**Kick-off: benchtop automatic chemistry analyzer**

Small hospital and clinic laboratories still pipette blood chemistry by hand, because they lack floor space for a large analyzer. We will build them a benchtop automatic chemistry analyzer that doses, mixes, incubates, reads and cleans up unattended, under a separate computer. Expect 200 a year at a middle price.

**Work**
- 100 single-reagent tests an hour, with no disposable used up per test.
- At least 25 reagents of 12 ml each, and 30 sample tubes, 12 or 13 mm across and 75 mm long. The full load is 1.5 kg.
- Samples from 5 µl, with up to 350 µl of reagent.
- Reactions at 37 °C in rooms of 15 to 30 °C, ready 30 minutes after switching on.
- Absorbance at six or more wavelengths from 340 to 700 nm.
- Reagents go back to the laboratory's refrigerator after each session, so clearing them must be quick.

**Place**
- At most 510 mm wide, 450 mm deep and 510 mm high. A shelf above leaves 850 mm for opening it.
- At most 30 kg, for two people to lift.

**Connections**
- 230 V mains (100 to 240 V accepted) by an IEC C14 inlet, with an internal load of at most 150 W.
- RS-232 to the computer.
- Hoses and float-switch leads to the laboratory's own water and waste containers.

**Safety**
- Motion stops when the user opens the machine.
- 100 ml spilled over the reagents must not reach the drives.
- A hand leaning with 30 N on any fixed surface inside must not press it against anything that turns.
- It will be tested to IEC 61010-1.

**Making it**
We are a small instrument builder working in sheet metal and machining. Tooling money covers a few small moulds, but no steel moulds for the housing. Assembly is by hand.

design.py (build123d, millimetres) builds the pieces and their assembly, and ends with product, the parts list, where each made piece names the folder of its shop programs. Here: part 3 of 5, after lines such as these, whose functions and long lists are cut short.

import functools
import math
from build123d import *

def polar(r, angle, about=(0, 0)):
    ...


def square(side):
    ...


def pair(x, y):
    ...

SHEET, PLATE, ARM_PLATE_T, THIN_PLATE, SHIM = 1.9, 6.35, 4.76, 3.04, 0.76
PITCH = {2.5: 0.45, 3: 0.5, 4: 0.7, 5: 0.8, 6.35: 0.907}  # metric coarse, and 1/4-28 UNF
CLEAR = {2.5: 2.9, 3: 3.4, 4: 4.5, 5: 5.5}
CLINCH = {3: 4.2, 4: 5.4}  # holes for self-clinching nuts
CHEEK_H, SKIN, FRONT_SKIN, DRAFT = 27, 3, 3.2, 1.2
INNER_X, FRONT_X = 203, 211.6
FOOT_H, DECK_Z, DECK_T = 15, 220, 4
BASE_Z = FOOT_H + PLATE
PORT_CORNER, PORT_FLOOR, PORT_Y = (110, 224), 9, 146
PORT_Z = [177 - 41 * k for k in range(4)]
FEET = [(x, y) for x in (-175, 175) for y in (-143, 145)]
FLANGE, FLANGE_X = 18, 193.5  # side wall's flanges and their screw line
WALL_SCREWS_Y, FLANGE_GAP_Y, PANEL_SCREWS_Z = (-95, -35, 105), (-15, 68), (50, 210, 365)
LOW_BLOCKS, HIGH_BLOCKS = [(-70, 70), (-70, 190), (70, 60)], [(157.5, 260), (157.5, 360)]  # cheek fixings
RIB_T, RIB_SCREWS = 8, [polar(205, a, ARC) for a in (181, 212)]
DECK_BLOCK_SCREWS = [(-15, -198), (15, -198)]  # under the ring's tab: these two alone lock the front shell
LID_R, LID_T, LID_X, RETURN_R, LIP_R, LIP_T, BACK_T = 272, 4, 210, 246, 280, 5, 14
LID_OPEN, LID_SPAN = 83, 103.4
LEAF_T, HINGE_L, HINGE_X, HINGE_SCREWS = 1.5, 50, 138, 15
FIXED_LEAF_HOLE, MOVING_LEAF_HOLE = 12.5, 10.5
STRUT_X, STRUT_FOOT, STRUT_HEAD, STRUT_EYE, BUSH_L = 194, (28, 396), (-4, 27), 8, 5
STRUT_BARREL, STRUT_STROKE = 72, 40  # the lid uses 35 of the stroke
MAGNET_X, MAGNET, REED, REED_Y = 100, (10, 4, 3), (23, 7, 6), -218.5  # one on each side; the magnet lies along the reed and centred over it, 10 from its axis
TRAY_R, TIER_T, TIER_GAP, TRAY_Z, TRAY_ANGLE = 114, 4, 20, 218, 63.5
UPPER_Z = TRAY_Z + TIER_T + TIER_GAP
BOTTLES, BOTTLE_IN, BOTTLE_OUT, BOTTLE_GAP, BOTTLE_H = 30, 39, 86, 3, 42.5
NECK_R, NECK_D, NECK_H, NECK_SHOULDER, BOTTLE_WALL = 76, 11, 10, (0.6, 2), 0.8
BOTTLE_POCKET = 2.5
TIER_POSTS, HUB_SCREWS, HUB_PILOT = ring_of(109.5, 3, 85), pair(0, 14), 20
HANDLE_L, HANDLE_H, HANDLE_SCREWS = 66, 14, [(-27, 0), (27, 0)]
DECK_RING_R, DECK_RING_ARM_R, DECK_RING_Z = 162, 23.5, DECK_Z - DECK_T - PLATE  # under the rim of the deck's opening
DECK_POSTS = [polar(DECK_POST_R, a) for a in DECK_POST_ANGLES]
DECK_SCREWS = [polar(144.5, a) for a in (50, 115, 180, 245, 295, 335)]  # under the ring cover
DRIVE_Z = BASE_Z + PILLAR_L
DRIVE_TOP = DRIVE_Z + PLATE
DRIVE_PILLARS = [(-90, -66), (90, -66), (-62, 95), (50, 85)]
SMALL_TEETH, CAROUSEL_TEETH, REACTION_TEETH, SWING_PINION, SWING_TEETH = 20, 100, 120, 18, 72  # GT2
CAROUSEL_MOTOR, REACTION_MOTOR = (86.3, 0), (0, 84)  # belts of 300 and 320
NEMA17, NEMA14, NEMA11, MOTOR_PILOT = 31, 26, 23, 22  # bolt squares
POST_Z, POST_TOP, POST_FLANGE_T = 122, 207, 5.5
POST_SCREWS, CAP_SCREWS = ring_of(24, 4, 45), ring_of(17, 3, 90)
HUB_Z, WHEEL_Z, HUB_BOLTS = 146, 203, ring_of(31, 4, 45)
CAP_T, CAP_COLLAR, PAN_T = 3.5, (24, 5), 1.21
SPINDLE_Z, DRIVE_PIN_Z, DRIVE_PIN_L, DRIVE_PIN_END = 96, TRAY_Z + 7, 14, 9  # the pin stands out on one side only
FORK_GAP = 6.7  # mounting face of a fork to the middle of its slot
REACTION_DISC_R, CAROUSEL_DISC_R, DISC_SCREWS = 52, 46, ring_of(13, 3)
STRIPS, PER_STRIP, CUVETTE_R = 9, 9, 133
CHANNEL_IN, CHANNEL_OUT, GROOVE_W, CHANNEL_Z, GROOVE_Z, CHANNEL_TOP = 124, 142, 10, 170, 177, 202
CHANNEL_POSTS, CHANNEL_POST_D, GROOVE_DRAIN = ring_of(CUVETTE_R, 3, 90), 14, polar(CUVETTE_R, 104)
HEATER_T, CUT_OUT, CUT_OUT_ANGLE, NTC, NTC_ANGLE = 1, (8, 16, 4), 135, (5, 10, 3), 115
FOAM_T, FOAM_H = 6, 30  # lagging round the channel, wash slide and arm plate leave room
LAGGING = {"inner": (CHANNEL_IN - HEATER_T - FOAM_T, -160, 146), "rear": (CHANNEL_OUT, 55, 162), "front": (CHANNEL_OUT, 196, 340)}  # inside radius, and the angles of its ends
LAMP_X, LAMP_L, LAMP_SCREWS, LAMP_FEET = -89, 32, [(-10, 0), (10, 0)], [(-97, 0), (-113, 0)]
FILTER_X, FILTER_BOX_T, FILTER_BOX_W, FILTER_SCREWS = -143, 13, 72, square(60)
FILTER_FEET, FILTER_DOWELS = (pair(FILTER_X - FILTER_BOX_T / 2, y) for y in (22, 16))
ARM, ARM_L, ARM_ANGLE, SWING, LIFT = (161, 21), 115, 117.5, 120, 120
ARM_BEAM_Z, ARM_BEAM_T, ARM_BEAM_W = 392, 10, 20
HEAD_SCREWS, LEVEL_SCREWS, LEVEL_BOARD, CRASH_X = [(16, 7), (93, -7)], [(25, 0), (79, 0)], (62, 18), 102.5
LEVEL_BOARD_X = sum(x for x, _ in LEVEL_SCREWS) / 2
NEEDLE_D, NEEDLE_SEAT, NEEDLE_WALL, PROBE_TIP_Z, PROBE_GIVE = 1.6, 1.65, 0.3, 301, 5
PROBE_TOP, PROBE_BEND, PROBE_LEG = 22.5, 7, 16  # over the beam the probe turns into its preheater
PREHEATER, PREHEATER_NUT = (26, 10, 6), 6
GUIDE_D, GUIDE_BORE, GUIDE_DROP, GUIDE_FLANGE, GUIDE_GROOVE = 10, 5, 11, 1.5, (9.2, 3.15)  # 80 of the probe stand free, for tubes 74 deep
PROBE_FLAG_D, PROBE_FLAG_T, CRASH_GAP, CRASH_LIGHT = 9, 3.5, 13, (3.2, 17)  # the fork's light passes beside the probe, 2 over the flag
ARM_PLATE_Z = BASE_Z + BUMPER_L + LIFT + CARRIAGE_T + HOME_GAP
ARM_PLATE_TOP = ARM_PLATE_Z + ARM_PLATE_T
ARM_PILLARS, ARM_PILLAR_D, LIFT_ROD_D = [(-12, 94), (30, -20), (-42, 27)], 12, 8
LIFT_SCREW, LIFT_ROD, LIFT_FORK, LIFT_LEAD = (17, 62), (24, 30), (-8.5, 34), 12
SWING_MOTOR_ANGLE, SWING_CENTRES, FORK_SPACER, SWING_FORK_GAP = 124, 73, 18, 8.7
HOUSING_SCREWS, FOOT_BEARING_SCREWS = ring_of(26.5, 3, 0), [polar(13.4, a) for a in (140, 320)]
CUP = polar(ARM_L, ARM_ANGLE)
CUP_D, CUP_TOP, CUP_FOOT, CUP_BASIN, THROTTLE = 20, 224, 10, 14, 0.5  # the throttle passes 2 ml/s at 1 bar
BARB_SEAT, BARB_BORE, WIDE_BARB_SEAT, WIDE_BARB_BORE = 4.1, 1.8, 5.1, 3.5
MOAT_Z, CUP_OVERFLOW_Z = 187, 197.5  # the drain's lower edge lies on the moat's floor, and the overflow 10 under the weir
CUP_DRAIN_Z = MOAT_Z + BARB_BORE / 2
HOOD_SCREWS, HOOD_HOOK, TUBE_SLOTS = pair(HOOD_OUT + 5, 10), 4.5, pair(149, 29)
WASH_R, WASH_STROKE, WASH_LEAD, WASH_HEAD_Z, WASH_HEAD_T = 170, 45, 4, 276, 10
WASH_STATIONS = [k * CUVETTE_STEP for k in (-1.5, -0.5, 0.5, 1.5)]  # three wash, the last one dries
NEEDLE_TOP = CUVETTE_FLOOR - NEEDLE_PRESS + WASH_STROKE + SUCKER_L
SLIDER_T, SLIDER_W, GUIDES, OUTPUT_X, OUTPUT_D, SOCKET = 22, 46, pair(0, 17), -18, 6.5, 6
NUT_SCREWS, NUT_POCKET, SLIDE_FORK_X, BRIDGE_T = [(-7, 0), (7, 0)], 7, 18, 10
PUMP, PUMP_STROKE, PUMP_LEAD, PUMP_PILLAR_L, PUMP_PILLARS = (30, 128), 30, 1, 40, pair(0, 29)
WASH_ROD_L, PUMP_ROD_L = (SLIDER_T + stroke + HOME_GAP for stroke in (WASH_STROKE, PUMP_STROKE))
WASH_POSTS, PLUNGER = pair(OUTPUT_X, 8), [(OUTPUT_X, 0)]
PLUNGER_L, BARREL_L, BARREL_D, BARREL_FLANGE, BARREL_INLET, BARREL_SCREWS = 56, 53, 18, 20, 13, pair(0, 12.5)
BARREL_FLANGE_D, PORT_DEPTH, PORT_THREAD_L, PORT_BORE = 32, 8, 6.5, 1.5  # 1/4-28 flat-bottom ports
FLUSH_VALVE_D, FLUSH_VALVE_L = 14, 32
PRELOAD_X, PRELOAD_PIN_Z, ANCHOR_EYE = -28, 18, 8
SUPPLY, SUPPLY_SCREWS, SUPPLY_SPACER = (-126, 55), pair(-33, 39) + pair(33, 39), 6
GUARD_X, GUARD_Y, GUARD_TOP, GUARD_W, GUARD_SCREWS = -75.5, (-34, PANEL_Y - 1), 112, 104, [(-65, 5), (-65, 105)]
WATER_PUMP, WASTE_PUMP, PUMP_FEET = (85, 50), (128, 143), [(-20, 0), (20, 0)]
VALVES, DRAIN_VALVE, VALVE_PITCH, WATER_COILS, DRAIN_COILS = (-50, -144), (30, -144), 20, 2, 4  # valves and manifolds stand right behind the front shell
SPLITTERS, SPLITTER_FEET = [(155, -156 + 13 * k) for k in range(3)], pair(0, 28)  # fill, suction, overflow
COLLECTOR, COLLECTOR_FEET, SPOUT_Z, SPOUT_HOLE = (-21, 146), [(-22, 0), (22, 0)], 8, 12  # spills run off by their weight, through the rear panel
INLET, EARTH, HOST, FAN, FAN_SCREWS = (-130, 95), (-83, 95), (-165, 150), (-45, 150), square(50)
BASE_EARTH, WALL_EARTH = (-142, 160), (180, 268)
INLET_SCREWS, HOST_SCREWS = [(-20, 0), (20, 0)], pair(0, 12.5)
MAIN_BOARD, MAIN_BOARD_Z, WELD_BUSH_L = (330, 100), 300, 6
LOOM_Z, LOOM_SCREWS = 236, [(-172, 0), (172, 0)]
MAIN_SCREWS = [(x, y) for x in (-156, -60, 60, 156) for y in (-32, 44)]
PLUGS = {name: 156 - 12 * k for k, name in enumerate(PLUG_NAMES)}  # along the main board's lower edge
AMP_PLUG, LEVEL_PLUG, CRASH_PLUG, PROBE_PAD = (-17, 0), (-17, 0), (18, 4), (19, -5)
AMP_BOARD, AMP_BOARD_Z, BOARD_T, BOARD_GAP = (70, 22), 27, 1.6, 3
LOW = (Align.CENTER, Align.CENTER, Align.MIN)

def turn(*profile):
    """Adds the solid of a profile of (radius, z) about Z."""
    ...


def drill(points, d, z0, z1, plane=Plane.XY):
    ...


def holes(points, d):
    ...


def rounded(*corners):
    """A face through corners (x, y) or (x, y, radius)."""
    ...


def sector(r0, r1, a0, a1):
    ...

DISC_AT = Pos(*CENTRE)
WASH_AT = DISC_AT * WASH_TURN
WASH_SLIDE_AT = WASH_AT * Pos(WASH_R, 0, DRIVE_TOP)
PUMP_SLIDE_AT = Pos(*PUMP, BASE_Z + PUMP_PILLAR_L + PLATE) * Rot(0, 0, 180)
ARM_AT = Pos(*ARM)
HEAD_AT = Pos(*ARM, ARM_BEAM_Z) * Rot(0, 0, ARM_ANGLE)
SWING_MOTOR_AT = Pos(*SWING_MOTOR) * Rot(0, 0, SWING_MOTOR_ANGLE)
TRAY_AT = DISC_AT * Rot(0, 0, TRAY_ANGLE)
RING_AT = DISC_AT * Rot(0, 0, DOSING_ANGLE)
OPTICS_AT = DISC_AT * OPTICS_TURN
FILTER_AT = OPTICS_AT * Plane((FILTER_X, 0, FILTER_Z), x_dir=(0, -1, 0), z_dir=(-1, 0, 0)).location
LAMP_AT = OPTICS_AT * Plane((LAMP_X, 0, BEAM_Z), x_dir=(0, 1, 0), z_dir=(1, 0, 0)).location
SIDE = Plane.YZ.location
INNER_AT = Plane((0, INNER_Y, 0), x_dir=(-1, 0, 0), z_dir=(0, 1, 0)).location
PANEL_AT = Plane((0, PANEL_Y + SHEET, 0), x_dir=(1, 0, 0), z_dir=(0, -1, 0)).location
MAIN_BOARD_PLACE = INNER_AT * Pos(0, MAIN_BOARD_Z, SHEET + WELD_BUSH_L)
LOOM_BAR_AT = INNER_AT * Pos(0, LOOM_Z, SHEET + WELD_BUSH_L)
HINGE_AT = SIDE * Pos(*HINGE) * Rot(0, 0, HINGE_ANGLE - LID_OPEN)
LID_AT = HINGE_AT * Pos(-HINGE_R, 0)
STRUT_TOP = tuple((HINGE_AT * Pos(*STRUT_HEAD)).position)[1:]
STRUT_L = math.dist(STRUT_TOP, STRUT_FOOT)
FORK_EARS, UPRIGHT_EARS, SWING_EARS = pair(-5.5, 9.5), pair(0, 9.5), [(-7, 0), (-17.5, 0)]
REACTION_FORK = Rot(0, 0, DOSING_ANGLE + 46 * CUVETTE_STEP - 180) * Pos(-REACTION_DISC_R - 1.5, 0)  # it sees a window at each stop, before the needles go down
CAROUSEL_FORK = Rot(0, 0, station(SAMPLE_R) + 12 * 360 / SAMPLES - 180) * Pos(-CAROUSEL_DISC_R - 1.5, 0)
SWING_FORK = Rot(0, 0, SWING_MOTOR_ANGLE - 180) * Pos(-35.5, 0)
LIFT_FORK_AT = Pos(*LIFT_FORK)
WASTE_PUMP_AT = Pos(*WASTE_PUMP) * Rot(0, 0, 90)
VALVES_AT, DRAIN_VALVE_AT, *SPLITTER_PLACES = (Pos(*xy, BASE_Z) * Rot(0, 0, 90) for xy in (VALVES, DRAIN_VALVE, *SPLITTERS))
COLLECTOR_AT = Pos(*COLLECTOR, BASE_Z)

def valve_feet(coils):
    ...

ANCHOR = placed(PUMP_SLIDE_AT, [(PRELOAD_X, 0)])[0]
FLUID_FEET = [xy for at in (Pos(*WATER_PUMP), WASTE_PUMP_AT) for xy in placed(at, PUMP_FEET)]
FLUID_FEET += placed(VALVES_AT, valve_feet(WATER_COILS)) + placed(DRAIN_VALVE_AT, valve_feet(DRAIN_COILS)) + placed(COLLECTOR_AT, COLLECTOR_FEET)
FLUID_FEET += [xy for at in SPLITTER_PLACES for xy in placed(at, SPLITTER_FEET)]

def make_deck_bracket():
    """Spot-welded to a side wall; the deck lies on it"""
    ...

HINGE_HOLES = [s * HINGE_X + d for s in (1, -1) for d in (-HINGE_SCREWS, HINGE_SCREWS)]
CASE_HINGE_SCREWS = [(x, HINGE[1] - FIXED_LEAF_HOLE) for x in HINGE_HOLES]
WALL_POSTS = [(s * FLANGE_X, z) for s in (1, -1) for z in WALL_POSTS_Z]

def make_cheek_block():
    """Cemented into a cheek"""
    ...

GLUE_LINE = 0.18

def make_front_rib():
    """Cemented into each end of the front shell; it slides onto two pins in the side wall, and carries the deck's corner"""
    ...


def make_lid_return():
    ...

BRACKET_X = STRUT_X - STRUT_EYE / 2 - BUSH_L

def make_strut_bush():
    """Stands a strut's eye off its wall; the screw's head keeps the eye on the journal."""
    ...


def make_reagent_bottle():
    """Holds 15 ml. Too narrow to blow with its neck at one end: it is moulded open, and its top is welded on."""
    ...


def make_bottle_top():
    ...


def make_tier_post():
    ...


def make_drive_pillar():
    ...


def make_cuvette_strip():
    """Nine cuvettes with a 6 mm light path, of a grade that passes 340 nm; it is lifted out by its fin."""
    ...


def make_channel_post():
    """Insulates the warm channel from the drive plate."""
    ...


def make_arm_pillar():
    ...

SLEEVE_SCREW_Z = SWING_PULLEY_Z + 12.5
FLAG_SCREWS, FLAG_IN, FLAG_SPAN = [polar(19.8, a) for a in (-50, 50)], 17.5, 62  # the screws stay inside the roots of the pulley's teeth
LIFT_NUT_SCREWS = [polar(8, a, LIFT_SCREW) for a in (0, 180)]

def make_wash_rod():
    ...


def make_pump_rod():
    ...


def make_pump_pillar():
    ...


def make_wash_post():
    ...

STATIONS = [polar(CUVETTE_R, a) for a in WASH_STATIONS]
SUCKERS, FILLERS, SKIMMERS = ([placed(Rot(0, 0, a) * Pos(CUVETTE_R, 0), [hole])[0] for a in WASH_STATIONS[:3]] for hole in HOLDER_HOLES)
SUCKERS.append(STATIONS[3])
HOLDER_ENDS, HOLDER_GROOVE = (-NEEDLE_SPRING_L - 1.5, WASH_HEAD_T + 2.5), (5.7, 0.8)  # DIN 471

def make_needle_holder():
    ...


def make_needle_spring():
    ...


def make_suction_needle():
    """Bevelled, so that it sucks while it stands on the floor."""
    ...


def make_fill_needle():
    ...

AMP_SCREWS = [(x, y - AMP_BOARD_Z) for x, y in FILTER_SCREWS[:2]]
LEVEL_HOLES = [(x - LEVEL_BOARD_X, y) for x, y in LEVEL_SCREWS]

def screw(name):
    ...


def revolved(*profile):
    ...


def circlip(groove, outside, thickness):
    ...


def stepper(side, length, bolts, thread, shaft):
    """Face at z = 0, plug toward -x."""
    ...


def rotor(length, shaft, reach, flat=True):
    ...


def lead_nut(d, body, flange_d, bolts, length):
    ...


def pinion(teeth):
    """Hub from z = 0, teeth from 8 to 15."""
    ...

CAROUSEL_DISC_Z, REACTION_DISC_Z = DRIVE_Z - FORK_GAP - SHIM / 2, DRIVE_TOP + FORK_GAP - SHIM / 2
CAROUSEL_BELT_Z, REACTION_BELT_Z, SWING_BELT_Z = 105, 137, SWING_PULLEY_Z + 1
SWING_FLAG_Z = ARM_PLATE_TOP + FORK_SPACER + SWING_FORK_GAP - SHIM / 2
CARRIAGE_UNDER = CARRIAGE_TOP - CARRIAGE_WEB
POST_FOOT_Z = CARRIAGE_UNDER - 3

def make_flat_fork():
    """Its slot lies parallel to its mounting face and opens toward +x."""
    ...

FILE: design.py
def make_swing_fork():
    """Narrow, with both screws in line behind it: it stands between the strands of the belt, 4 clear of their teeth."""
    with BuildPart() as p:
        with Locations((-3.5, 0)):
            Box(12.5, 6.4, SWING_FORK_GAP + FORK_GAP, align=(Align.MIN, Align.CENTER, Align.MIN))
            Box(17.5, 8, 3, align=(Align.MAX, Align.CENTER, Align.MIN))
        with Locations((0, 0, SWING_FORK_GAP)):
            Box(10, 7, 5, align=(Align.MIN, Align.CENTER, Align.CENTER), mode=Mode.SUBTRACT)
        drill(SWING_EARS, 3.2, 0, 3)
    return p.part


def make_upright_fork():
    with BuildPart() as p:
        Box(7, 25, 3, align=LOW)
        Box(6.4, 13, 15, align=LOW)
        with Locations((0, 0, 6)):
            Box(7, 5, 9, align=LOW, mode=Mode.SUBTRACT)
        drill(UPRIGHT_EARS, 3.2, 0, 3)
    return p.part


def make_crash_fork():
    with BuildPart() as p:
        Box(8, CRASH_GAP + 6, 5, align=LOW)
        with Locations(*[(x, y, 5) for x, y in pair(8.25, CRASH_GAP / 2 + 1.5)]):
            Box(19.5, 3, 4, align=LOW)
        with Locations((ARM_L + CRASH_LIGHT[0] - CRASH_X, 0, CRASH_LIGHT[1] - ARM_BEAM_T)):  # the two windows
            Box(0.8, CRASH_GAP + 1, 0.8, mode=Mode.SUBTRACT)
        drill([(0, 0)], 3.2, 0, 5)
    return p.part


def hinge_leaf(reach, hole, moving):
    """Along +x from the pin, which lies on z."""
    with BuildPart() as p:
        Box(reach, LEAF_T, HINGE_L, align=(Align.MIN, Align.CENTER, Align.CENTER))
        Cylinder(3, HINGE_L)
        if moving:
            drill([(0, 0)], 6.4, -HINGE_L / 2, -9.9)
            drill([(0, 0)], 6.4, 9.9, HINGE_L / 2)
            drill([(0, 0)], 3.06, -10, 10)
        else:
            drill([(0, 0)], 6.4, -10, 10)
            Cylinder(1.5, HINGE_L)
        drill(pair(hole, HINGE_SCREWS), CLEAR[3], -2, 2, Plane.XZ)
    return p.part


def strut_eye(x):
    with Locations((x, 0)):
        Sphere(7, mode=Mode.ADD)
    for s in (-1, 1):
        with Locations((x, 0, s * (STRUT_EYE / 2 + 2))):
            Box(13, 13, 4, mode=Mode.SUBTRACT)
    drill([(x, 0)], 6, -7, 7)


def make_strut_rod():
    gland = STRUT_L - STRUT_BARREL + 6
    with BuildPart() as p:
        add(Rot(0, 90, 0) * revolved((0, 4), (3, 4), (3, 13), (2, 13), (2, gland), (4.45, gland), (4.45, gland + 6), (0, gland + 6)))
        strut_eye(0)
    return p.part


def make_strut_barrel():
    mouth = STRUT_L - STRUT_BARREL
    floor = mouth + 12 + STRUT_STROKE
    with BuildPart() as p:
        add(Rot(0, 90, 0) * revolved((2.04, mouth), (5.3, mouth), (6, mouth + 1), (6, STRUT_L - 13), (3, STRUT_L - 11), (3, STRUT_L - 4), (0, STRUT_L - 4), (0, floor), (4.5, floor), (4.5, mouth + 6), (2.04, mouth + 6)))
        strut_eye(STRUT_L)
    return p.part


def make_lamp():
    with BuildPart() as p:
        with BuildSketch():
            SlotOverall(28, 15)
            holes(LAMP_SCREWS, CLEAR[3])
        extrude(amount=2)
        turn((0, -20), (3, -19), (4.5, -16), (4.5, -4), (5.9, -4), (5.9, 0), (5, 0), (5, 9), (0, 9))
    return p.part


def make_heater():
    with BuildPart() as p:
        extrude(sector(CHANNEL_IN - HEATER_T, CHANNEL_IN, -160, 160), 22)
    return p.part


def lagging(side):
    r, start, end = LAGGING[side]
    with BuildPart() as p:
        extrude(sector(r, r + FOAM_T, start, end), FOAM_H)
    return p.part


def block(length, width, height):
    with BuildPart() as p:
        Box(length, width, height, align=LOW)
    return p.part


BARB_L = 8

def barbs(points, z, d=3.2):
    """3.2 takes the tube of 4 x 2.4, 1.8 that of 2.4 x 1.4, and 5 that of 6 x 4."""
    with Locations(*[(x, y, z) for x, y in points]):
        Cylinder(d / 2, BARB_L, align=LOW)
    drill(points, 0.6 * d, z - 2, z + BARB_L)


PUMP_PORTS, PUMP_PORT_Z = [(-8, -30), (8, -30)], 34
VALVE_PORTS, DRAIN_PORTS, VALVE_PORT_Z, COIL_H = [(12, 15 - 10 * k) for k in range(4)], [(12, 32 - 16 * k) for k in range(5)], 14, 32
SPLITTER_PORTS, SPLITTER_PORT_Z = [(0, 18 - 12 * k) for k in range(4)], 12
COLLECTOR_PORTS, COLLECTOR_H, SPOUT_L = [(-9, 0), (9, 0)], 16, 30


def make_diaphragm_pump():
    with BuildPart() as p:
        with BuildSketch():
            RectangleRounded(48, 22, 3)
            holes(PUMP_FEET, CLEAR[3])
        extrude(amount=3)
        with Locations((0, -22, 3)):
            Box(30, 32, PUMP_PORT_Z - 3, align=LOW)
        with Locations((0, 16, 19)):
            Cylinder(13.5, 44, rotation=(90, 0, 0))
        barbs(PUMP_PORTS, PUMP_PORT_Z)
    return p.part


def coil_places(coils):
    return [(-6, VALVE_PITCH * (k - (coils - 1) / 2)) for k in range(coils)]


def valve_manifold(coils, wide, narrow=()):
    with BuildPart() as p:
        Box(34, coils * VALVE_PITCH + 16, 3, align=LOW)
        Box(34, coils * VALVE_PITCH, VALVE_PORT_Z, align=LOW)
        with Locations(*[(x, y, VALVE_PORT_Z) for x, y in coil_places(coils)]):
            Cylinder(9, COIL_H, align=LOW)
        barbs(wide, VALVE_PORT_Z)
        if narrow:
            barbs(narrow, VALVE_PORT_Z, 1.8)
        drill(valve_feet(coils), CLEAR[3], 0, 3)
    return p.part


def make_valve_block():
    """Ports: the way on to the flush valve, water in, the wash cup's feed, fill."""
    return valve_manifold(WATER_COILS, VALVE_PORTS)


def make_drain_valve():
    """Ports: wash cup, waste pump, overflow needles, suction needles, dryer."""
    return valve_manifold(DRAIN_COILS, DRAIN_PORTS[:4], DRAIN_PORTS[4:])


def make_flush_valve():
    """Along z from the mouth of its port."""
    with BuildPart() as p:
        r = FLUSH_VALVE_D / 2
        turn((PORT_BORE / 2, -PORT_DEPTH), (2.5, -PORT_DEPTH), (2.5, -6), (3.175, -6), (3.175, 2), (r, 2), (r, FLUSH_VALVE_L), (0, FLUSH_VALVE_L), (0, 0), (PORT_BORE / 2, 0))
        barbs([(0, 0)], FLUSH_VALVE_L)
    return p.part


def make_splitter():
    with BuildPart() as p:
        Box(12, 64, 3, align=LOW)
        Box(12, 48, SPLITTER_PORT_Z, align=LOW)
        barbs(SPLITTER_PORTS[:1], SPLITTER_PORT_Z)
        barbs(SPLITTER_PORTS[1:], SPLITTER_PORT_Z, 1.8)
        drill(SPLITTER_FEET, CLEAR[3], 0, 3)
    return p.part


def make_drain_collector():
    with BuildPart() as p:
        Box(52, 14, 3, align=LOW)
        Box(34, 14, COLLECTOR_H, align=LOW)
        with Locations((0, SPOUT_L / 2, SPOUT_Z)):
            Cylinder(3, SPOUT_L, rotation=(90, 0, 0))
        barbs(COLLECTOR_PORTS, COLLECTOR_H, 5)
        drill([(0, SPOUT_Z)], 4, 0, -SPOUT_L, Plane.XZ)
        drill(COLLECTOR_FEET, CLEAR[3], 0, 3)
    return p.part


def make_supply():
    with BuildPart() as p:
        Box(97, 159, 30, align=LOW)
        with Locations((4, 73, 14)):  # terminal strip
            Box(70, 14, 16, align=LOW, mode=Mode.SUBTRACT)
        drill(SUPPLY_SCREWS, 3, 0, 5)
    return p.part


def make_mains_inlet():
    """Flange on z = 0, outside the panel."""
    with BuildPart() as p:
        with BuildSketch():
            add(rounded((-25, 0, 4), (-15, -28, 3), (15, -28, 3), (25, 0, 4), (15, 28, 3), (-15, 28, 3)))
        extrude(amount=-4)
        with BuildSketch():
            RectangleRounded(27.4, 47.4, 1.5)
        extrude(amount=22)
        with Locations((0, -11, -4)):  # socket
            Box(24, 17, 17, align=LOW, mode=Mode.SUBTRACT)
        with Locations((-7, -13, 0), (7, -13, 0), (0, -9, -2)):
            Box(2, 4, 15, align=LOW)
        with Locations((0, 15, -7)):  # rocker
            Box(18, 11, 3, align=LOW)
        drill(INLET_SCREWS, CLEAR[3], 0, -4)
    return p.part


def make_host_socket():
    with BuildPart() as p:
        Box(12.5, 31, 4, align=LOW)
        Box(10, 18.5, 12, align=LOW)
        Box(8, 16.5, 6, align=(Align.CENTER, Align.CENTER, Align.MAX))
        drill(HOST_SCREWS, 3, 0, 4)
    return p.part


def make_fan():
    with BuildPart() as p:
        with BuildSketch():
            RectangleRounded(60, 60, 4)
            holes([(0, 0)], 57)
            holes(FAN_SCREWS, 4)
        extrude(amount=15)
        Cylinder(13, 14, align=LOW)
        with PolarLocations(20, 4, 45):
            Box(19, 3, 2, align=LOW)
        with Locations((0, 0, 8)), PolarLocations(19.5, 7):
            Box(16, 13, 0.8, rotation=(40, 0, 0))
    return p.part


def fitting(*nose):
    """A bulkhead fitting with an M10 x 0.75 shank; nose is its profile outside the wall."""
    return revolved((1.5, -9), (1, -9), (1, -18), (1.6, -18), (1.6, -10), (5, -10), (5, 0), *nose)


def make_barb(throttle=BARB_BORE):
    with BuildPart() as p:
        turn((BARB_BORE / 2, -4.5), (2, -4.5), (2, 0), (3.5, 0), (3.5, 3), (1.3, 3), (1.3, 7), (1.6, 7), (1.2, 10), (throttle / 2, 10), (throttle / 2, 9), (BARB_BORE / 2, 8.5))
    return p.part


def make_overflow_barb():
    return revolved((WIDE_BARB_BORE / 2, -3), (2.5, -3), (2.5, 0), (4.5, 0), (4.5, 3), (2.1, 3), (2.1, 7), (2.5, 7), (2.1, 10), (WIDE_BARB_BORE / 2, 10))


def clinch_nut(d, body, height):
    return revolved((d / 2, -0.9), (CLINCH[d] / 2, -0.9), (CLINCH[d] / 2, 0), (body / 2, 0), (body / 2, height), (d / 2, height))


CLIP_EYES = (10, 14, 18)  # from the pillar's axis: the probe's tube, the leads of the level board and of the preheater


def make_loop_clip():
    with BuildPart() as p:
        with BuildSketch():
            Circle(7.5)
            with Locations((11, 0)):
                SlotOverall(21, 6)
            for x, d in zip((0, *CLIP_EYES), (ARM_PILLAR_D, 1.8, 3, 3)):
                holes([(x, 0)], d)
        extrude(amount=4)
    return p.part


def make_earth_lug():
    with BuildPart() as p:
        with BuildSketch():
            Circle(4)
            Rectangle(4, 14, align=(Align.CENTER, Align.MAX))
            holes([(0, 0)], 4.3)
        extrude(amount=0.8)
    return p.part


# ---------------------------------------------------------------- Fasteners

FLIP, TO_X = Rot(180, 0, 0), Rot(0, 90, 0)
ORIGIN = Location()
SIDES = (1, -1)
CAROUSEL_MOTOR_AT = DISC_AT * Pos(*CAROUSEL_MOTOR, DRIVE_TOP) * FLIP * Rot(0, 0, 90)
REACTION_MOTOR_AT = DISC_AT * Pos(*REACTION_MOTOR, DRIVE_Z)
SWING_STEPPER_AT = ARM_AT * SWING_MOTOR_AT * Pos(0, 0, ARM_PLATE_Z) * Rot(0, 0, -90)
LIFT_MOTOR_AT = ARM_AT * Pos(*LIFT_SCREW, ARM_PLATE_TOP) * FLIP * Rot(0, 0, 90)
FILTER_OUT = FILTER_BOX_T + THIN_PLATE
FILTER_MOTOR_AT = FILTER_AT * Pos(0, 0, FILTER_OUT) * FLIP
FILTER_WHEEL_AT = FILTER_AT * Pos(0, 0, 3.7)
BELT_MOTORS = [CAROUSEL_MOTOR_AT, REACTION_MOTOR_AT, SWING_STEPPER_AT]
PINIONS = [at * Pos(0, 0, z) for at, z in zip(BELT_MOTORS, (DRIVE_TOP - CAROUSEL_BELT_Z - 15, REACTION_BELT_Z - 8 - DRIVE_Z, SWING_BELT_Z - 8 - ARM_PLATE_Z))]
SLIDES = [WASH_SLIDE_AT, PUMP_SLIDE_AT]
SLIDE_MOTORS = [at * Pos(0, 0, -PLATE) * Rot(0, 0, a) for at, a in zip(SLIDES, (90, 180))]
SLIDERS = [at * Pos(0, 0, stroke) for at, stroke in zip(SLIDES, (WASH_STROKE, PUMP_STROKE))]
BRIDGES = [at * Pos(0, 0, rod) for at, rod in zip(SLIDES, (WASH_ROD_L, PUMP_ROD_L))]
BARREL_AT = BRIDGES[1] * Pos(OUTPUT_X, 0, BRIDGE_T)
CUP_AT = ARM_AT * Pos(*CUP, ARM_PLATE_TOP) * Rot(0, 0, 180)
FLAT_FORKS = [DISC_AT * CAROUSEL_FORK * Pos(0, 0, DRIVE_Z) * FLIP, DISC_AT * REACTION_FORK * Pos(0, 0, DRIVE_TOP)]
SWING_FORK_AT = ARM_AT * SWING_FORK * Pos(0, 0, ARM_PLATE_TOP + FORK_SPACER)
UPRIGHT_FORKS = [ARM_AT * LIFT_FORK_AT * Pos(0, 0, ARM_PLATE_Z) * FLIP, *[at * Pos(SLIDE_FORK_X, 0) * FLIP for at in BRIDGES]]
FLAG_AT = ARM_AT * Rot(0, 0, SWING_MOTOR_ANGLE) * Pos(0, 0, SWING_FLAG_Z)
BOTTLE_PLACES = [TRAY_AT * Rot(0, 0, k * 360 / BOTTLES) * Pos(NECK_R, 0, TRAY_Z + TIER_T - BOTTLE_POCKET) for k in range(BOTTLES)]
STRIP_PLACES = [RING_AT * Rot(0, 0, k * 360 / STRIPS) * Pos(0, 0, WHEEL_Z + THIN_PLATE) for k in range(STRIPS)]
HOLDER_PLACES = [WASH_AT * Pos(*xy, WASH_HEAD_Z) * Rot(0, 0, a) for xy, a in zip(STATIONS, (*WASH_STATIONS[:3], 0))]
PROBE_AT = HEAD_AT * Pos(ARM_L, 0)
PREHEATER_AT = PROBE_AT * Pos(-PROBE_LEG, 0, PROBE_TOP) * Rot(0, -90, 0)
SUPPLY_AT = Pos(*SUPPLY, BASE_Z + SUPPLY_SPACER)
PRELOAD_AT = Pos(*ANCHOR, BASE_Z + ANCHOR_EYE)
LID_BACK_AT = HINGE_AT * Pos(0, LEAF_T / 2) * Rot(-90, 0, 0)
LIP_AT = LID_AT * Rot(0, 0, LID_SPAN) * Pos((LID_R + LIP_R) / 2, -LIP_T) * Rot(-90, 0, 0)
HEATER_AT, LID_SENSORS = DISC_AT * Pos(0, 0, CHANNEL_Z + 4), [Pos(x, REED_Y, DECK_Z - SKIN - GLUE_LINE - REED[2]) for x in (-MAGNET_X, MAGNET_X)]
CUT_OUT_AT, NTC_AT = (DISC_AT * Rot(0, 0, angle) * Pos(CUVETTE_R, 0, CHANNEL_Z) * FLIP for angle in (CUT_OUT_ANGLE, NTC_ANGLE))
CUP_DRAIN_AT, CUP_OVERFLOW_AT = (CUP_AT * Pos(CUP_D / 2, 0, z - ARM_PLATE_TOP) * TO_X for z in (CUP_DRAIN_Z, CUP_OVERFLOW_Z))
CUP_FEED_AT, GROOVE_DRAIN_AT = CUP_AT * Pos(0, 0, -CUP_FOOT) * FLIP, OPTICS_AT * Pos(*GROOVE_DRAIN, CHANNEL_Z) * FLIP
FLUSH_VALVE_AT = BARREL_AT * Pos(BARREL_FLANGE_D / 2, 0, BARREL_INLET) * TO_X
LOOP_CLIP_AT = ARM_AT * Pos(*ARM_PILLARS[2], POST_FOOT_Z - LIFT / 2) * Rot(0, 0, math.degrees(math.atan2(-ARM_PILLARS[2][1], -ARM_PILLARS[2][0])))
PANEL_STUD_AT, WALL_STUD_AT = PANEL_AT * Pos(*EARTH, SHEET), INNER_AT * Pos(*WALL_EARTH, SHEET)
LUG_T, WASHER_T, NUT_T = 0.8, 0.5, 3.2
EARTH_LUGS = [PANEL_STUD_AT, PANEL_STUD_AT * Pos(0, 0, LUG_T + WASHER_T + NUT_T) * Rot(0, 0, -90), Pos(*BASE_EARTH, BASE_Z) * Rot(0, 0, 90), WALL_STUD_AT]
PUMPS = [Pos(*WATER_PUMP, BASE_Z), Pos(0, 0, BASE_Z) * WASTE_PUMP_AT]
AMP_AT = FILTER_AT * Pos(0, AMP_BOARD_Z, FILTER_OUT + BOARD_GAP)
LEVEL_AT = HEAD_AT * Pos(LEVEL_BOARD_X, 0, ARM_BEAM_T + BOARD_GAP)


def outward(side, y, z, x):
    """At a distance x from the middle, with its own z toward that side."""
    return SIDE * Pos(y, z, side * x) * Rot(90 - 90 * side, 0, 0)


def above(at, points, z):
    return [at * Pos(x, y, z) for x, y in points]


def below(at, points, z):
    return [at * Pos(x, y, z) * FLIP for x, y in points]


PORTS = [outward(1, PORT_Y, z, INNER_X + SHEET) for z in PORT_Z]
STRUT_BUSHES = [at for s in SIDES for at in (outward(s, *STRUT_FOOT, INNER_X) * FLIP, outward(s, *STRUT_TOP, BRACKET_X))]
M4_NUTS = [at for s in SIDES for at in (
    *above(ORIGIN, [(s * FLANGE_X, y) for y in WALL_SCREWS_Y], BASE_Z + SHEET),
    *above(PANEL_AT, [(s * FLANGE_X, z) for z in PANEL_SCREWS_Z], 2 * SHEET),
    *[outward(s, *yz, INNER_X + SHEET) for yz in RIB_SCREWS])]
M3_NUTS = above(PANEL_AT * Pos(*INLET), INLET_SCREWS, SHEET)
WELD_BUSHES = above(MAIN_BOARD_PLACE, MAIN_SCREWS, -WELD_BUSH_L) + above(LOOM_BAR_AT, LOOM_SCREWS, -WELD_BUSH_L)
SCREWS = {  # use: size and places; set screws, strut screws and all screws on moving parts go in with thread locker
    "feet": ("ISO4762 M5x12", below(ORIGIN, FEET, FOOT_H - 6)),
    "drive pillars": ("ISO4762 M5x16", below(DISC_AT, DRIVE_PILLARS, FOOT_H)),
    "drive plate": ("ISO4762 M5x16", above(DISC_AT, DRIVE_PILLARS, DRIVE_TOP)),
    "supply": ("ISO4762 M3x16", below(Pos(*SUPPLY), SUPPLY_SCREWS, FOOT_H)),
    "supply guard": ("ISO4762 M3x8", above(ORIGIN, GUARD_SCREWS, BASE_Z + SHEET)),
    "base earth": ("ISO4762 M4x8", [EARTH_LUGS[2] * Pos(0, 0, LUG_T + WASHER_T)]),
    "pumps and valves": ("ISO4762 M3x8", above(ORIGIN, FLUID_FEET, BASE_Z + 3)),
    "bearing post": ("ISO4762 M4x12", below(DISC_AT, POST_SCREWS, DRIVE_Z)),
    "deck posts": ("ISO4762 M4x16", below(DISC_AT, DECK_POSTS, DRIVE_Z)),
    "photometer feet": ("ISO4762 M4x12", below(OPTICS_AT, LAMP_FEET + FILTER_FEET, DRIVE_Z)),
    "carousel fork": ("ISO4762 M3x8", above(FLAT_FORKS[0], FORK_EARS, 3)),
    "reaction fork": ("ISO4762 M3x8", above(FLAT_FORKS[1], FORK_EARS, 3)),
    "swing fork": ("ISO4762 M3x25", above(SWING_FORK_AT, SWING_EARS, 3)),
    "lift fork": ("ISO4762 M3x6", above(UPRIGHT_FORKS[0], UPRIGHT_EARS, 3)),
    "carousel motor": ("ISO4762 M3x10", above(CAROUSEL_MOTOR_AT, square(NEMA17), PLATE)),
    "reaction motor": ("ISO4762 M3x10", above(REACTION_MOTOR_AT, square(NEMA17), PLATE)),
    "swing motor": ("ISO4762 M3x8", above(SWING_STEPPER_AT, square(NEMA17), ARM_PLATE_T)),
    "lift motor": ("ISO10642 M3x8", above(LIFT_MOTOR_AT, square(NEMA17), ARM_PLATE_T)),
    "filter motor": ("ISO7380 M2.5x6", above(FILTER_MOTOR_AT, square(NEMA11), THIN_PLATE)),
    **{f"{axis} pinion": ("ISO4026 M3x5", [at * Pos(7, 0, 3.5) * TO_X]) for axis, at in zip(("carousel", "reaction", "swing"), PINIONS)},
    "carousel disc": ("ISO7380 M3x6", above(TRAY_AT, DISC_SCREWS, CAROUSEL_DISC_Z + SHIM)),
    "carousel pulley": ("ISO4026 M4x6", [TRAY_AT * Pos(11.4, 0, SPINDLE_Z + 4) * TO_X]),
    "reaction pulley": ("ISO4762 M3x20", below(RING_AT, HUB_BOLTS, REACTION_DISC_Z)),
    "cuvette wheel": ("ISO7380 M3x10", above(RING_AT, HUB_BOLTS, WHEEL_Z + THIN_PLATE)),
    "bearing cap": ("ISO10642 M3x10", above(DISC_AT, CAP_SCREWS, POST_TOP + CAP_T)),
    "channel": ("ISO4762 M4x50", above(OPTICS_AT, CHANNEL_POSTS, CHANNEL_Z + 2)),
    "filter wheel": ("ISO4026 M3x4", [FILTER_WHEEL_AT * Pos(6, 0, 6.6) * TO_X]),
    "filter lid": ("ISO4762 M3x10", above(FILTER_AT, FILTER_SCREWS[2:], FILTER_OUT)),
    "photometer board": ("ISO4762 M3x16", above(AMP_AT, AMP_SCREWS, BOARD_T)),
    **{f"{unit} {use}": screws for k, unit in enumerate(("wash", "pump")) for use, screws in {
        "rods": ("ISO10642 M4x16", below(SLIDES[k], GUIDES, -PLATE)),
        "motor": ("ISO10642 M3x10", above(SLIDES[k], square(NEMA14), 0)),
        "nut": ("ISO4762 M3x12", above(SLIDERS[k], NUT_SCREWS, SLIDER_T - NUT_POCKET + 3.5)),
        "output": ("ISO4762 M3x20", below(SLIDERS[k], (WASH_POSTS, PLUNGER)[k], 3.5)),
        "fork": ("ISO4762 M3x10", above(UPRIGHT_FORKS[k + 1], UPRIGHT_EARS, 3)),
        "bridge": ("ISO4762 M4x20", above(BRIDGES[k], GUIDES, BRIDGE_T))}.items()},
    "barrel": ("ISO4762 M3x30", above(BARREL_AT, BARREL_SCREWS, BARREL_FLANGE)),
    "pump plate": ("ISO7380 M4x16", above(PUMP_SLIDE_AT, PUMP_PILLARS, 0)),
    "pump pillars": ("ISO7380 M4x16", below(Pos(*PUMP), PUMP_PILLARS, FOOT_H)),
    "swing housing": ("ISO10642 M3x10", below(ARM_AT, HOUSING_SCREWS, ARM_PLATE_Z)),
    "swing pulley": ("ISO4026 M3x8", [ARM_AT * Pos(19, 0, SLEEVE_SCREW_Z) * TO_X]),
    "swing flag": ("ISO7380 M2.5x6", above(FLAG_AT, FLAG_SCREWS, SHIM)),
    "foot bearing": ("ISO7380 M3x6", below(ARM_AT, FOOT_BEARING_SCREWS, CARRIAGE_UNDER)),
    "lift nut": ("ISO4762 M3x10", below(ARM_AT, LIFT_NUT_SCREWS, CARRIAGE_UNDER - 3.5)),
    "arm plate": ("ISO7380 M4x12", above(ARM_AT, ARM_PILLARS + [LIFT_ROD], ARM_PLATE_TOP)),
    "arm pillars": ("ISO7380 M4x12", below(ARM_AT, ARM_PILLARS + [LIFT_ROD], FOOT_H)),
    "arm beam": ("ISO4026 M4x5", [HEAD_AT * Pos(-10, 0, ARM_BEAM_T / 2) * Rot(0, -90, 0)]),
    "probe guide": ("ISO4026 M3x5", [PROBE_AT * Pos(GUIDE_GROOVE[0] / 2 + 5, 0, ARM_BEAM_T / 2) * TO_X]),
    "level board": ("ISO7380 M3x10", above(LEVEL_AT, LEVEL_HOLES, BOARD_T)),
    "crash fork": ("ISO7380 M3x10", above(HEAD_AT, [(CRASH_X, 0)], ARM_BEAM_T + 5)),
    "arm cover": ("ISO7380 M3x16", below(HEAD_AT, HEAD_SCREWS, 0)),
    "wash head": ("ISO4762 M3x12", above(WASH_AT * Pos(WASH_R, 0), WASH_POSTS, WASH_HEAD_Z + WASH_HEAD_T)),
    "wash cover": ("ISO7380 M3x6", above(WASH_AT, HOOD_SCREWS, DECK_Z + 2.5)),
    **{f"{name} {use}": screws for name, s in zip(("right", "left"), SIDES) for use, screws in {
        "cheek": ("TAPPING 3.5x13", [outward(s, *yz, INNER_X) * FLIP for yz in LOW_BLOCKS + HIGH_BLOCKS]),
        "wall": ("ISO7380 M4x12", below(ORIGIN, [(s * FLANGE_X, y) for y in WALL_SCREWS_Y], FOOT_H)),
        "rib": ("ISO4762 M4x12", [outward(s, *yz, INNER_X - RIB_T) * FLIP for yz in RIB_SCREWS]),
        "strut foot": ("ISO7380 M4x20", [STRUT_BUSHES[1 - s] * Pos(0, 0, BUSH_L + STRUT_EYE + 0.2)]),
        "strut head": ("ISO7380 M4x20", [STRUT_BUSHES[2 - s] * Pos(0, 0, BUSH_L + STRUT_EYE + 0.2)])}.items()},
    "deck ring": ("ISO10642 M4x16", above(DISC_AT, DECK_POSTS, DECK_RING_Z + PLATE)),
    "deck": ("ISO10642 M3x10", above(DISC_AT, DECK_SCREWS, DECK_Z)),
    "deck front": ("ISO10642 M3x8", above(ORIGIN, DECK_BLOCK_SCREWS, DECK_Z)),
    "inner wall": ("ISO7380 M4x10", below(PANEL_AT, WALL_POSTS, SHEET)),
    "loom bar": ("ISO4762 M3x6", above(LOOM_BAR_AT, LOOM_SCREWS, SHEET)),
    "main board": ("ISO4762 M3x6", above(MAIN_BOARD_PLACE, MAIN_SCREWS, BOARD_T)),
    "inlet": ("ISO7380 M3x8", below(PANEL_AT * Pos(*INLET), INLET_SCREWS, -4)),
    "host socket": ("ISO7380 M3x6", below(PANEL_AT * Pos(*HOST), HOST_SCREWS, 0)),
    "fan": ("ISO7380 M4x10", below(PANEL_AT * Pos(*FAN), FAN_SCREWS, 0)),
    "rear panel": ("ISO7380 M4x8", below(PANEL_AT, [(s * FLANGE_X, z) for s in SIDES for z in PANEL_SCREWS_Z], 0)),
    "lid hinges": ("ISO7380 M3x20", below(LID_BACK_AT, [(MOVING_LEAF_HOLE, y) for y in HINGE_HOLES], -LEAF_T)),
    "case hinges": ("ISO7380 M3x8", below(INNER_AT, CASE_HINGE_SCREWS, -LEAF_T)),
    "handle": ("TAPPING 2.9x9.5", below(TRAY_AT, HANDLE_SCREWS, UPPER_Z)),
    "lower tier": ("ISO7380 M3x10", below(TRAY_AT, HUB_SCREWS, TRAY_Z)),
    "upper tier": ("ISO7380 M3x10", above(TRAY_AT, HUB_SCREWS, UPPER_Z + TIER_T)),
    "lower posts": ("ISO7380 M2.5x10", below(TRAY_AT, TIER_POSTS, TRAY_Z)),
    "upper posts": ("ISO7380 M2.5x10", above(TRAY_AT, TIER_POSTS, UPPER_Z + TIER_T)),
}
KINDS = {"ISO4762": "Cap screw", "ISO7380": "Button screw", "ISO10642": "Countersunk screw", "ISO4026": "Set screw", "TAPPING": "Tapping screw"}


def screw_name(size):
    return f"{KINDS[size.split()[0]]} {size.split()[1]}"


def all_of(size):
    return [at * screw(size) for own, places in SCREWS.values() if own == size for at in places]


def screws(*uses):
    """The names of the copies for these uses."""
    names, counts = [], {}
    for use, (size, places) in SCREWS.items():
        first = counts.get(size, 0)
        counts[size] = first + len(places)
        names += [f"{screw_name(size)}-{first + k + 1}" for k in range(len(places)) if use in uses]
    return names


def copies(name, count, first=1):
    return [f"{name}-{first + k}" for k in range(count)]


def point(at, x=0, y=0, z=0):
    return [round(v, 3) for v in (at * Pos(x, y, z)).position]


def way(at, x=0, y=0, z=1):
    return [round(v, 6) for v in (at * Pos(x, y, z)).position - at.position]


UP, DOWN, RIGHT, LEFT, REAR, FRONT = [0, 0, 1], [0, 0, -1], [1, 0, 0], [-1, 0, 0], [0, 1, 0], [0, -1, 0]


def put(names, side=UP, travel=40):
    return {"put": [names] if isinstance(names, str) else names, "from": side, "travel": travel}


def in_moves(name, *moves):
    return {"put": [name], "path": list(moves)}


def first(name):
    return {"put": [name]}


def fasten(use, beyond=2):
    size, places = SCREWS[use]
    return put(screws(use), way(places[0]), float(size.split("x")[-1]) + beyond)


def group(name, steps, side=UP, travel=60):
    return [{"group": name, "steps": steps}, put("@" + name, side, travel)]


def tapped(points, d, z0, z1, male=False, pitch=None):
    return [{"male": male, "d": d, "pitch": pitch or PITCH[d], "from": [x, y, z0], "to": [x, y, z1]} for x, y in points]


def set_screw_hole(d, r0, r1, z):
    return [{"male": False, "d": d, "pitch": PITCH[d], "from": [r1, 0, z], "to": [r0, 0, z]}]


# ---------------------------------------------------------------- Cables and tubes

BEND = 3.6  # bend radius in diameters
PLUS_X, MINUS_X, PLUS_Y, MINUS_Y = (1, 0, 0), (-1, 0, 0), (0, 1, 0), (0, -1, 0)


def terminal(at, x=0, y=0, z=0, out=UP):
    """Its place, and the way in which a cable leaves it."""
    return Vector(point(at, x, y, z)), Vector(way(at, *out))


def bent(d, corners, body="frame"):
    """Points and headings along a line of corners, each bent round."""
    radius, heading = BEND * d, (corners[1] - corners[0]).normalized()
    points = [(corners[0], heading)]
    for corner, following in zip(corners[1:], corners[2:]):
        onward = (following - corner).normalized()
        if (angle := heading.get_angle(onward)) > 8:
            setback = radius * math.tan(math.radians(angle / 2))
            points += [(corner - heading * setback, heading), (corner + onward * setback, onward)]
        heading = onward
    points.append((corners[-1], heading))
    return [[body, [round(v, 2) for v in p], [round(v, 3) for v in h]] for k, (p, h) in enumerate(points) if k == 0 or (p - points[k - 1][0]).length > 0.5]


def laid(d, start, route, stop):
    """From terminal to terminal in legs along the axes; a leg without a number runs level with the far end."""
    corners, last = [start[0], start[0] + start[1] * (BEND * d + 1)], stop[0] + stop[1] * (BEND * d + 1)
    for leg in route.split():
        place, k = list(corners[-1]), "xyz".index(leg[0])
        place[k] = float(leg[1:] or tuple(last)[k])
        corners.append(Vector(place))
    return bent(d, [*corners[:-1], last, stop[0]])


def plug(name, pin=0, inside=0):
    return terminal(MAIN_BOARD_PLACE, PLUGS[name] - pin, inside - MAIN_BOARD[1] / 2, BOARD_T + 2.5, MINUS_Y)


def heater_lead(angle):
    return terminal(HEATER_AT, *polar(CHANNEL_IN - 1.8, angle), 2, DOWN)


def motor_plug(at, side, length):
    return terminal(at, -side / 2 - 5, 0, 4 - length, MINUS_X)


def supply_terminal(k):
    return terminal(SUPPLY_AT, 32 - 9.5 * k, 73, 14)


def inlet_terminal(k):
    return terminal(PANEL_AT * Pos(*INLET), 8 - 8 * k, -11, 22)


def lug_end(k):
    return terminal(EARTH_LUGS[k], -1, -14, 1.7, MINUS_Y)


def lug_top(k):
    return terminal(EARTH_LUGS[k], 1.5, -12, 1.7)


def drain_port(k):
    return terminal(DRAIN_VALVE_AT, *DRAIN_PORTS[k], VALVE_PORT_Z + BARB_L)


def coil_top(at, coils, k):
    return terminal(at, *coil_places(coils)[k], VALVE_PORT_Z + COIL_H)


def pump_port(n, k):
    return terminal(PUMPS[n], *PUMP_PORTS[k], PUMP_PORT_Z + BARB_L)


def valve_port(k):
    return terminal(VALVES_AT, *VALVE_PORTS[k], VALVE_PORT_Z + BARB_L)


def manifold_port(n, k):
    return terminal(SPLITTER_PLACES[n], *SPLITTER_PORTS[k], SPLITTER_PORT_Z + BARB_L)


def collector_port(k):
    return terminal(COLLECTOR_AT, *COLLECTOR_PORTS[k], COLLECTOR_H + BARB_L)


def side_port(k):
    return terminal(PORTS[k], z=-18, out=DOWN)


def in_head(*corners):
    return [Vector(point(HEAD_AT, *c)) for c in corners]


def up_the_post(d, start, route, eye, top, *in_the_head):
    """Clipped beside the lift at half its height, then a free loop to the post's foot, and up its bore to top."""
    clip = terminal(LOOP_CLIP_AT, CLIP_EYES[eye], 0, 4)
    return laid(d, start, route, clip) + [["frame", point(LOOP_CLIP_AT, CLIP_EYES[eye], 0, -2), DOWN]] + bent(d, in_head((*top[:2], POST_FOOT_Z - ARM_BEAM_Z), top, *in_the_head), "arm")

def wash_tube(needles, n, angle, level, route, port):
    """Over from a needle and down through the deck, where it slides as the head moves."""
    slot = polar(3.2, angle, TUBE_SLOTS[n < 2])
    crest = NEEDLE_TOP + 9 + 3 * level
    over = bent(2.4, [Vector(point(WASH_AT, *xy, z)) for xy, z in ((needles[n], NEEDLE_TOP), (needles[n], crest), (slot, crest), (slot, NEEDLE_TOP - 4))], "wash head")
    over[0][0] = f"needle {n + 1}"
    return {"d": 2.4, "finish": "clear", "through": over + laid(2.4, terminal(WASH_AT, *slot, DECK_Z - 20, DOWN), route, port)}


def wire(d, colour, start, route, stop):
    return {"d": d, "finish": colour + " plastic", "through": laid(d, start, route, stop)}


def side_by_side(d, colours, through):
    """Single cores along one way that is d wide."""
    core = round(d / len(colours), 1)
    shifts = [0.72 * core * (k - (len(colours) - 1) / 2) for k in range(len(colours))]
    return [{"d": core, "finish": colour + " plastic", "through": [[body, [round(v + shift, 2) for v in at], heading] for body, at, heading in through]} for colour, shift in zip(colours, shifts)]


def cores(d, start, route, stop, colours=("red", "black")):
    return side_by_side(d, colours, laid(d, start, route, stop))


def tube(d, start, route, stop):
    return {"d": d, "finish": "clear", "through": laid(d, start, route, stop)}


def cables():
    board_top = ARM_BEAM_T + BOARD_GAP + BOARD_T
    level_plug, crash_plug, probe_pad = ((LEVEL_BOARD_X + x, y) for x, y in (LEVEL_PLUG, CRASH_PLUG, PROBE_PAD))
    tail, leg = ARM_L - PROBE_LEG - PREHEATER[0], ARM_L - PROBE_BEND - 1.5
    probe_line = up_the_post(1.6, terminal(BARREL_AT, z=BARREL_L + 9), "z202 x90 z x y", 0, (0, -1.7, 27), (40, -4, 27), (54, 0, PROBE_TOP), (tail - PREHEATER_NUT, 0, PROBE_TOP))
    heater_line = up_the_post(2.2, plug("arm", -2), "z204 y136 z156 x z y", 2, (1.3, 0.6, PROBE_TOP), (24, 4.2, PROBE_TOP), (tail, 4.2, PROBE_TOP))
    probe_lead = bent(0.8, in_head((*probe_pad, board_top), (probe_pad[0], -7.5, 21.5), (leg, -7.5, 21.5), (leg, -NEEDLE_D / 2, PROBE_TOP)), "arm")
    probe_line[-1][0] = heater_line[-1][0] = probe_lead[-1][0] = "probe"
    return [
        wire(2.4, "brown", inlet_terminal(0), "y x z", supply_terminal(0)),  # live
        wire(2.4, "blue", inlet_terminal(1), "y108 z64 x y z", supply_terminal(1)),  # neutral
        wire(2.4, "#9ab82a", inlet_terminal(2), "z104 x z y", lug_end(0)),  # earth
        wire(2.4, "#9ab82a", lug_top(1), "y150 x z y", supply_terminal(2)),  # earth
        wire(2.4, "red", plug("supply", 2, 11), "z122 x z70 y z", supply_terminal(6)),  # +24 V
        wire(2.4, "black", plug("supply", -2, 11), "z126 x-158 z60 x y z", supply_terminal(4)),  # 0 V
        wire(3, "black", plug("filter motor"), "z x y", motor_plug(FILTER_MOTOR_AT, 28, 32)),
        wire(3, "black", plug("carousel motor"), "z159 y31 z137 x z y", motor_plug(CAROUSEL_MOTOR_AT, 42.3, 40)),
        wire(3, "black", plug("reaction motor"), "z205 x-49 y113 z y x", motor_plug(REACTION_MOTOR_AT, 42.3, 40)),
        wire(3, "black", plug("swing motor"), "z204 y107 z y x", motor_plug(SWING_STEPPER_AT, 42.3, 40)),
        wire(3, "black", plug("lift motor"), "z y x", motor_plug(LIFT_MOTOR_AT, 42.3, 34)),
        wire(3, "black", plug("wash motor"), "z207 y115 z y x", motor_plug(SLIDE_MOTORS[0], 35.2, 34)),
        wire(3, "black", plug("dosing motor"), "z119 y z", motor_plug(SLIDE_MOTORS[1], 35.2, 34)),
        wire(2.2, "grey", plug("carousel fork"), "z184 x-78 z y x", terminal(FLAT_FORKS[0], -13, 0, FORK_GAP, MINUS_X)),
        wire(2.2, "grey", plug("reaction fork"), "z206 y110 z x-56 y x", terminal(FLAT_FORKS[1], -13, 0, FORK_GAP, MINUS_X)),
        wire(2.2, "grey", plug("swing fork"), "z y100 y", terminal(SWING_FORK_AT, -3.5, 0, 12, MINUS_X)),
        wire(2.2, "grey", plug("lift fork"), "z132 x y z", terminal(UPRIGHT_FORKS[0], -3.2, 0, 4, MINUS_X)),
        wire(2.2, "grey", plug("wash fork"), "z y130 x66 y148 x154 y58 x y", terminal(UPRIGHT_FORKS[1], 3.2, 0, 4, PLUS_X)),
        wire(2.2, "grey", plug("dosing fork"), "z y x", terminal(UPRIGHT_FORKS[2], 3.2, 0, 4, PLUS_X)),
        *cores(2.6, plug("lid sensor"), "z204 y128 x-178 y-160 z130 y-195 z y x", terminal(LID_SENSORS[0], -REED[0] / 2, 1, 2, MINUS_X)),  # a loop of slack lets the front shell come forward to be unplugged
        *cores(2.6, plug("lid sensor", 4), "z200 y124 x-174 y-160 z130 y-195 z180 y x z", terminal(LID_SENSORS[1], -REED[0] / 2, 1, 2, MINUS_X)),  # passes under the finger recess
        *cores(2.6, plug("temperature"), "z208 y z x", terminal(NTC_AT, z=3)),
        *cores(2.6, plug("water level"), "z y126 x y", side_port(1)),
        *cores(2.6, plug("waste level"), "z198 y126 x z y", side_port(0)),
        wire(3, "grey", plug("photometer"), "z x-198 y x", terminal(AMP_AT, *AMP_PLUG, BOARD_T + 6)),
        wire(3, "grey", plug("host"), "z y128 x y", terminal(PANEL_AT * Pos(*HOST, SHEET), z=12)),
        wire(1.6, "red", plug("heater", 2.5, 4), "z y", terminal(CUT_OUT_AT, 0, 4, 4)),
        wire(1.6, "red", terminal(CUT_OUT_AT, 0, -4, 4), "x y z", heater_lead(155)),
        wire(1.6, "black", plug("heater", -2.5, 4), "z154 y z x", heater_lead(151)),
        *cores(2.6, plug("lamp", 0, 4), "z197 y121 z160 y z", terminal(LAMP_AT, z=9)),
        *cores(2.6, plug("fan"), "z y132 x y", terminal(PANEL_AT * Pos(*FAN, SHEET), 20, 30, 11, PLUS_Y)),
        *cores(4.2, plug("valves", -1.5), "z99 x-26 y x z", coil_top(DRAIN_VALVE_AT, DRAIN_COILS, 2), ("red", "black", "blue", "white", "yellow", "green")),
        *cores(2.1, coil_top(DRAIN_VALVE_AT, DRAIN_COILS, 3), "x", coil_top(VALVES_AT, WATER_COILS, 0), ("red", "black", "blue")),
        *cores(1.4, plug("valves", 2.5), "z y", terminal(FLUSH_VALVE_AT, -FLUSH_VALVE_D / 2, 0, FLUSH_VALVE_L - 8, MINUS_X), ("red", "grey")),
        *cores(2.6, plug("water pump"), "z188 y111 x z y", terminal(PUMPS[0], 0, 38, 19, PLUS_Y)),
        *cores(2.6, plug("waste pump"), "z172 y132 x y162 z y", terminal(PUMPS[1], 0, 38, 19, PLUS_Y)),
        *side_by_side(2.2, ("grey", "black"), up_the_post(2.2, plug("arm", 2), "z208 y132 z150 x z y", 1, (-1.3, 0.6, 26), (*level_plug, 26), (*level_plug, board_top + 1.5))),  # two twisted pairs
        *side_by_side(2.2, ("red", "white"), heater_line),  # two twisted pairs
        *side_by_side(1.8, ("red", "white", "black"), bent(1.2, in_head((*crash_plug, board_top + 1.5), (crash_plug[0] + 4, 8, 20), (86, 8, 20), (92, 6, 12.5), (CRASH_X - 4, 6, 12.5)), "arm")),
        {"d": 0.8, "finish": "white plastic", "through": probe_lead},
        {"d": 1.6, "finish": "clear", "through": probe_line},  # PTFE
        tube(4, side_port(3), "x170 z88 y104 x y z", pump_port(0, 1)),
        tube(4, pump_port(0, 0), "y x z", valve_port(1)),
        tube(4, valve_port(0), "x-94 z99 x-40 y z x", terminal(FLUSH_VALVE_AT, z=FLUSH_VALVE_L + BARB_L)),
        tube(4, valve_port(2), "y-40 x y z", terminal(CUP_FEED_AT, z=10)),
        tube(4, valve_port(3), "z74 x z", manifold_port(0, 0)),
        tube(4, terminal(CUP_DRAIN_AT, z=10), "z76 y55 x y z", drain_port(0)),
        tube(4, drain_port(1), "y-82 z100 x101 y x z", pump_port(1, 0)),
        tube(4, pump_port(1, 1), "z x128 y104 x y", side_port(2)),
        tube(4, manifold_port(2, 0), "z74 y-97 x y z", drain_port(2)),
        tube(4, manifold_port(1, 0), "x", drain_port(3)),
        tube(6, terminal(CUP_OVERFLOW_AT, z=10), "x-49 z x", collector_port(1)),
        tube(6, terminal(GROOVE_DRAIN_AT, z=10), "y z", collector_port(0)),
        wash_tube(FILLERS, 0, 120, 0, "z133 x167 y x z", manifold_port(0, 1)),
        wash_tube(FILLERS, 1, 60, 0, "z134 y-115 z y", manifold_port(0, 2)),
        wash_tube(FILLERS, 2, 60, 1, "z x191 y x", manifold_port(0, 3)),
        wash_tube(SUCKERS, 0, 180, 1, "z181 y z", manifold_port(1, 1)),
        wash_tube(SUCKERS, 1, 240, 2, "z", manifold_port(1, 2)),
        wash_tube(SUCKERS, 2, 180, 1, "z156 x129 y-81 x y z", manifold_port(1, 3)),
        wash_tube(SUCKERS, 3, 240, 0, "z132 y-3 z x y", drain_port(4)),
        wash_tube(SKIMMERS, 0, 0, 1, "z181 y z", manifold_port(2, 1)),
        wash_tube(SKIMMERS, 1, 300, 2, "x179 y x z", manifold_port(2, 2)),
        wash_tube(SKIMMERS, 2, 0, 0, "z157 x195 y x z", manifold_port(2, 3)),
        wire(2.4, "#9ab82a", lug_end(1), "z x", lug_end(2)),  # earth
        wire(2.4, "#9ab82a", lug_end(3), "z228 y z50 x z", lug_top(2)),  # earth
    ]


if __name__ == "__main__":
    foot = revolved((5.5, 0), (17, 0), (19, 2), (20, 7), (20, FOOT_H), (2.7, FOOT_H), (2.7, FOOT_H - 6), (5.5, FOOT_H - 6))
    deck_bracket, cheek_block, front_rib, lid_return, strut_bush = make_deck_bracket(), make_cheek_block(), make_front_rib(), make_lid_return(), make_strut_bush()
    drive_pillar, arm_pillar, pump_pillar, wash_rod, pump_rod, channel_post = make_drive_pillar(), make_arm_pillar(), make_pump_pillar(), make_wash_rod(), make_pump_rod(), make_channel_post()
    bottle, bottle_top, tier_post, strip = make_reagent_bottle(), make_bottle_top(), make_tier_post(), make_cuvette_strip()
    needle_holder, needle_spring, needle_clip, wash_post = make_needle_holder(), make_needle_spring(), circlip(HOLDER_GROOVE[0], 8.3, 0.7), make_wash_post()
    sucker, filler, flat_fork, upright_fork = make_suction_needle(), make_fill_needle(), make_flat_fork(), make_upright_fork()
    fixed_leaf, moving_leaf, strut_rod, strut_barrel = hinge_leaf(17, FIXED_LEAF_HOLE, False), hinge_leaf(16, MOVING_LEAF_HOLE, True), make_strut_rod(), make_strut_barrel()
    belt_motor, belt_rotor, small_pulley = stepper(42.3, 40, NEMA17, 3, 5), rotor(40, 5, 24), pinion(SMALL_TEETH)
    slide_motor, slide_nut = stepper(35.2, 34, NEMA14, 3, 6), lead_nut(6, 8, 20, NUT_SCREWS[1][0], 10)
    lift_reach, wash_reach, pump_reach = 143, 72, 57
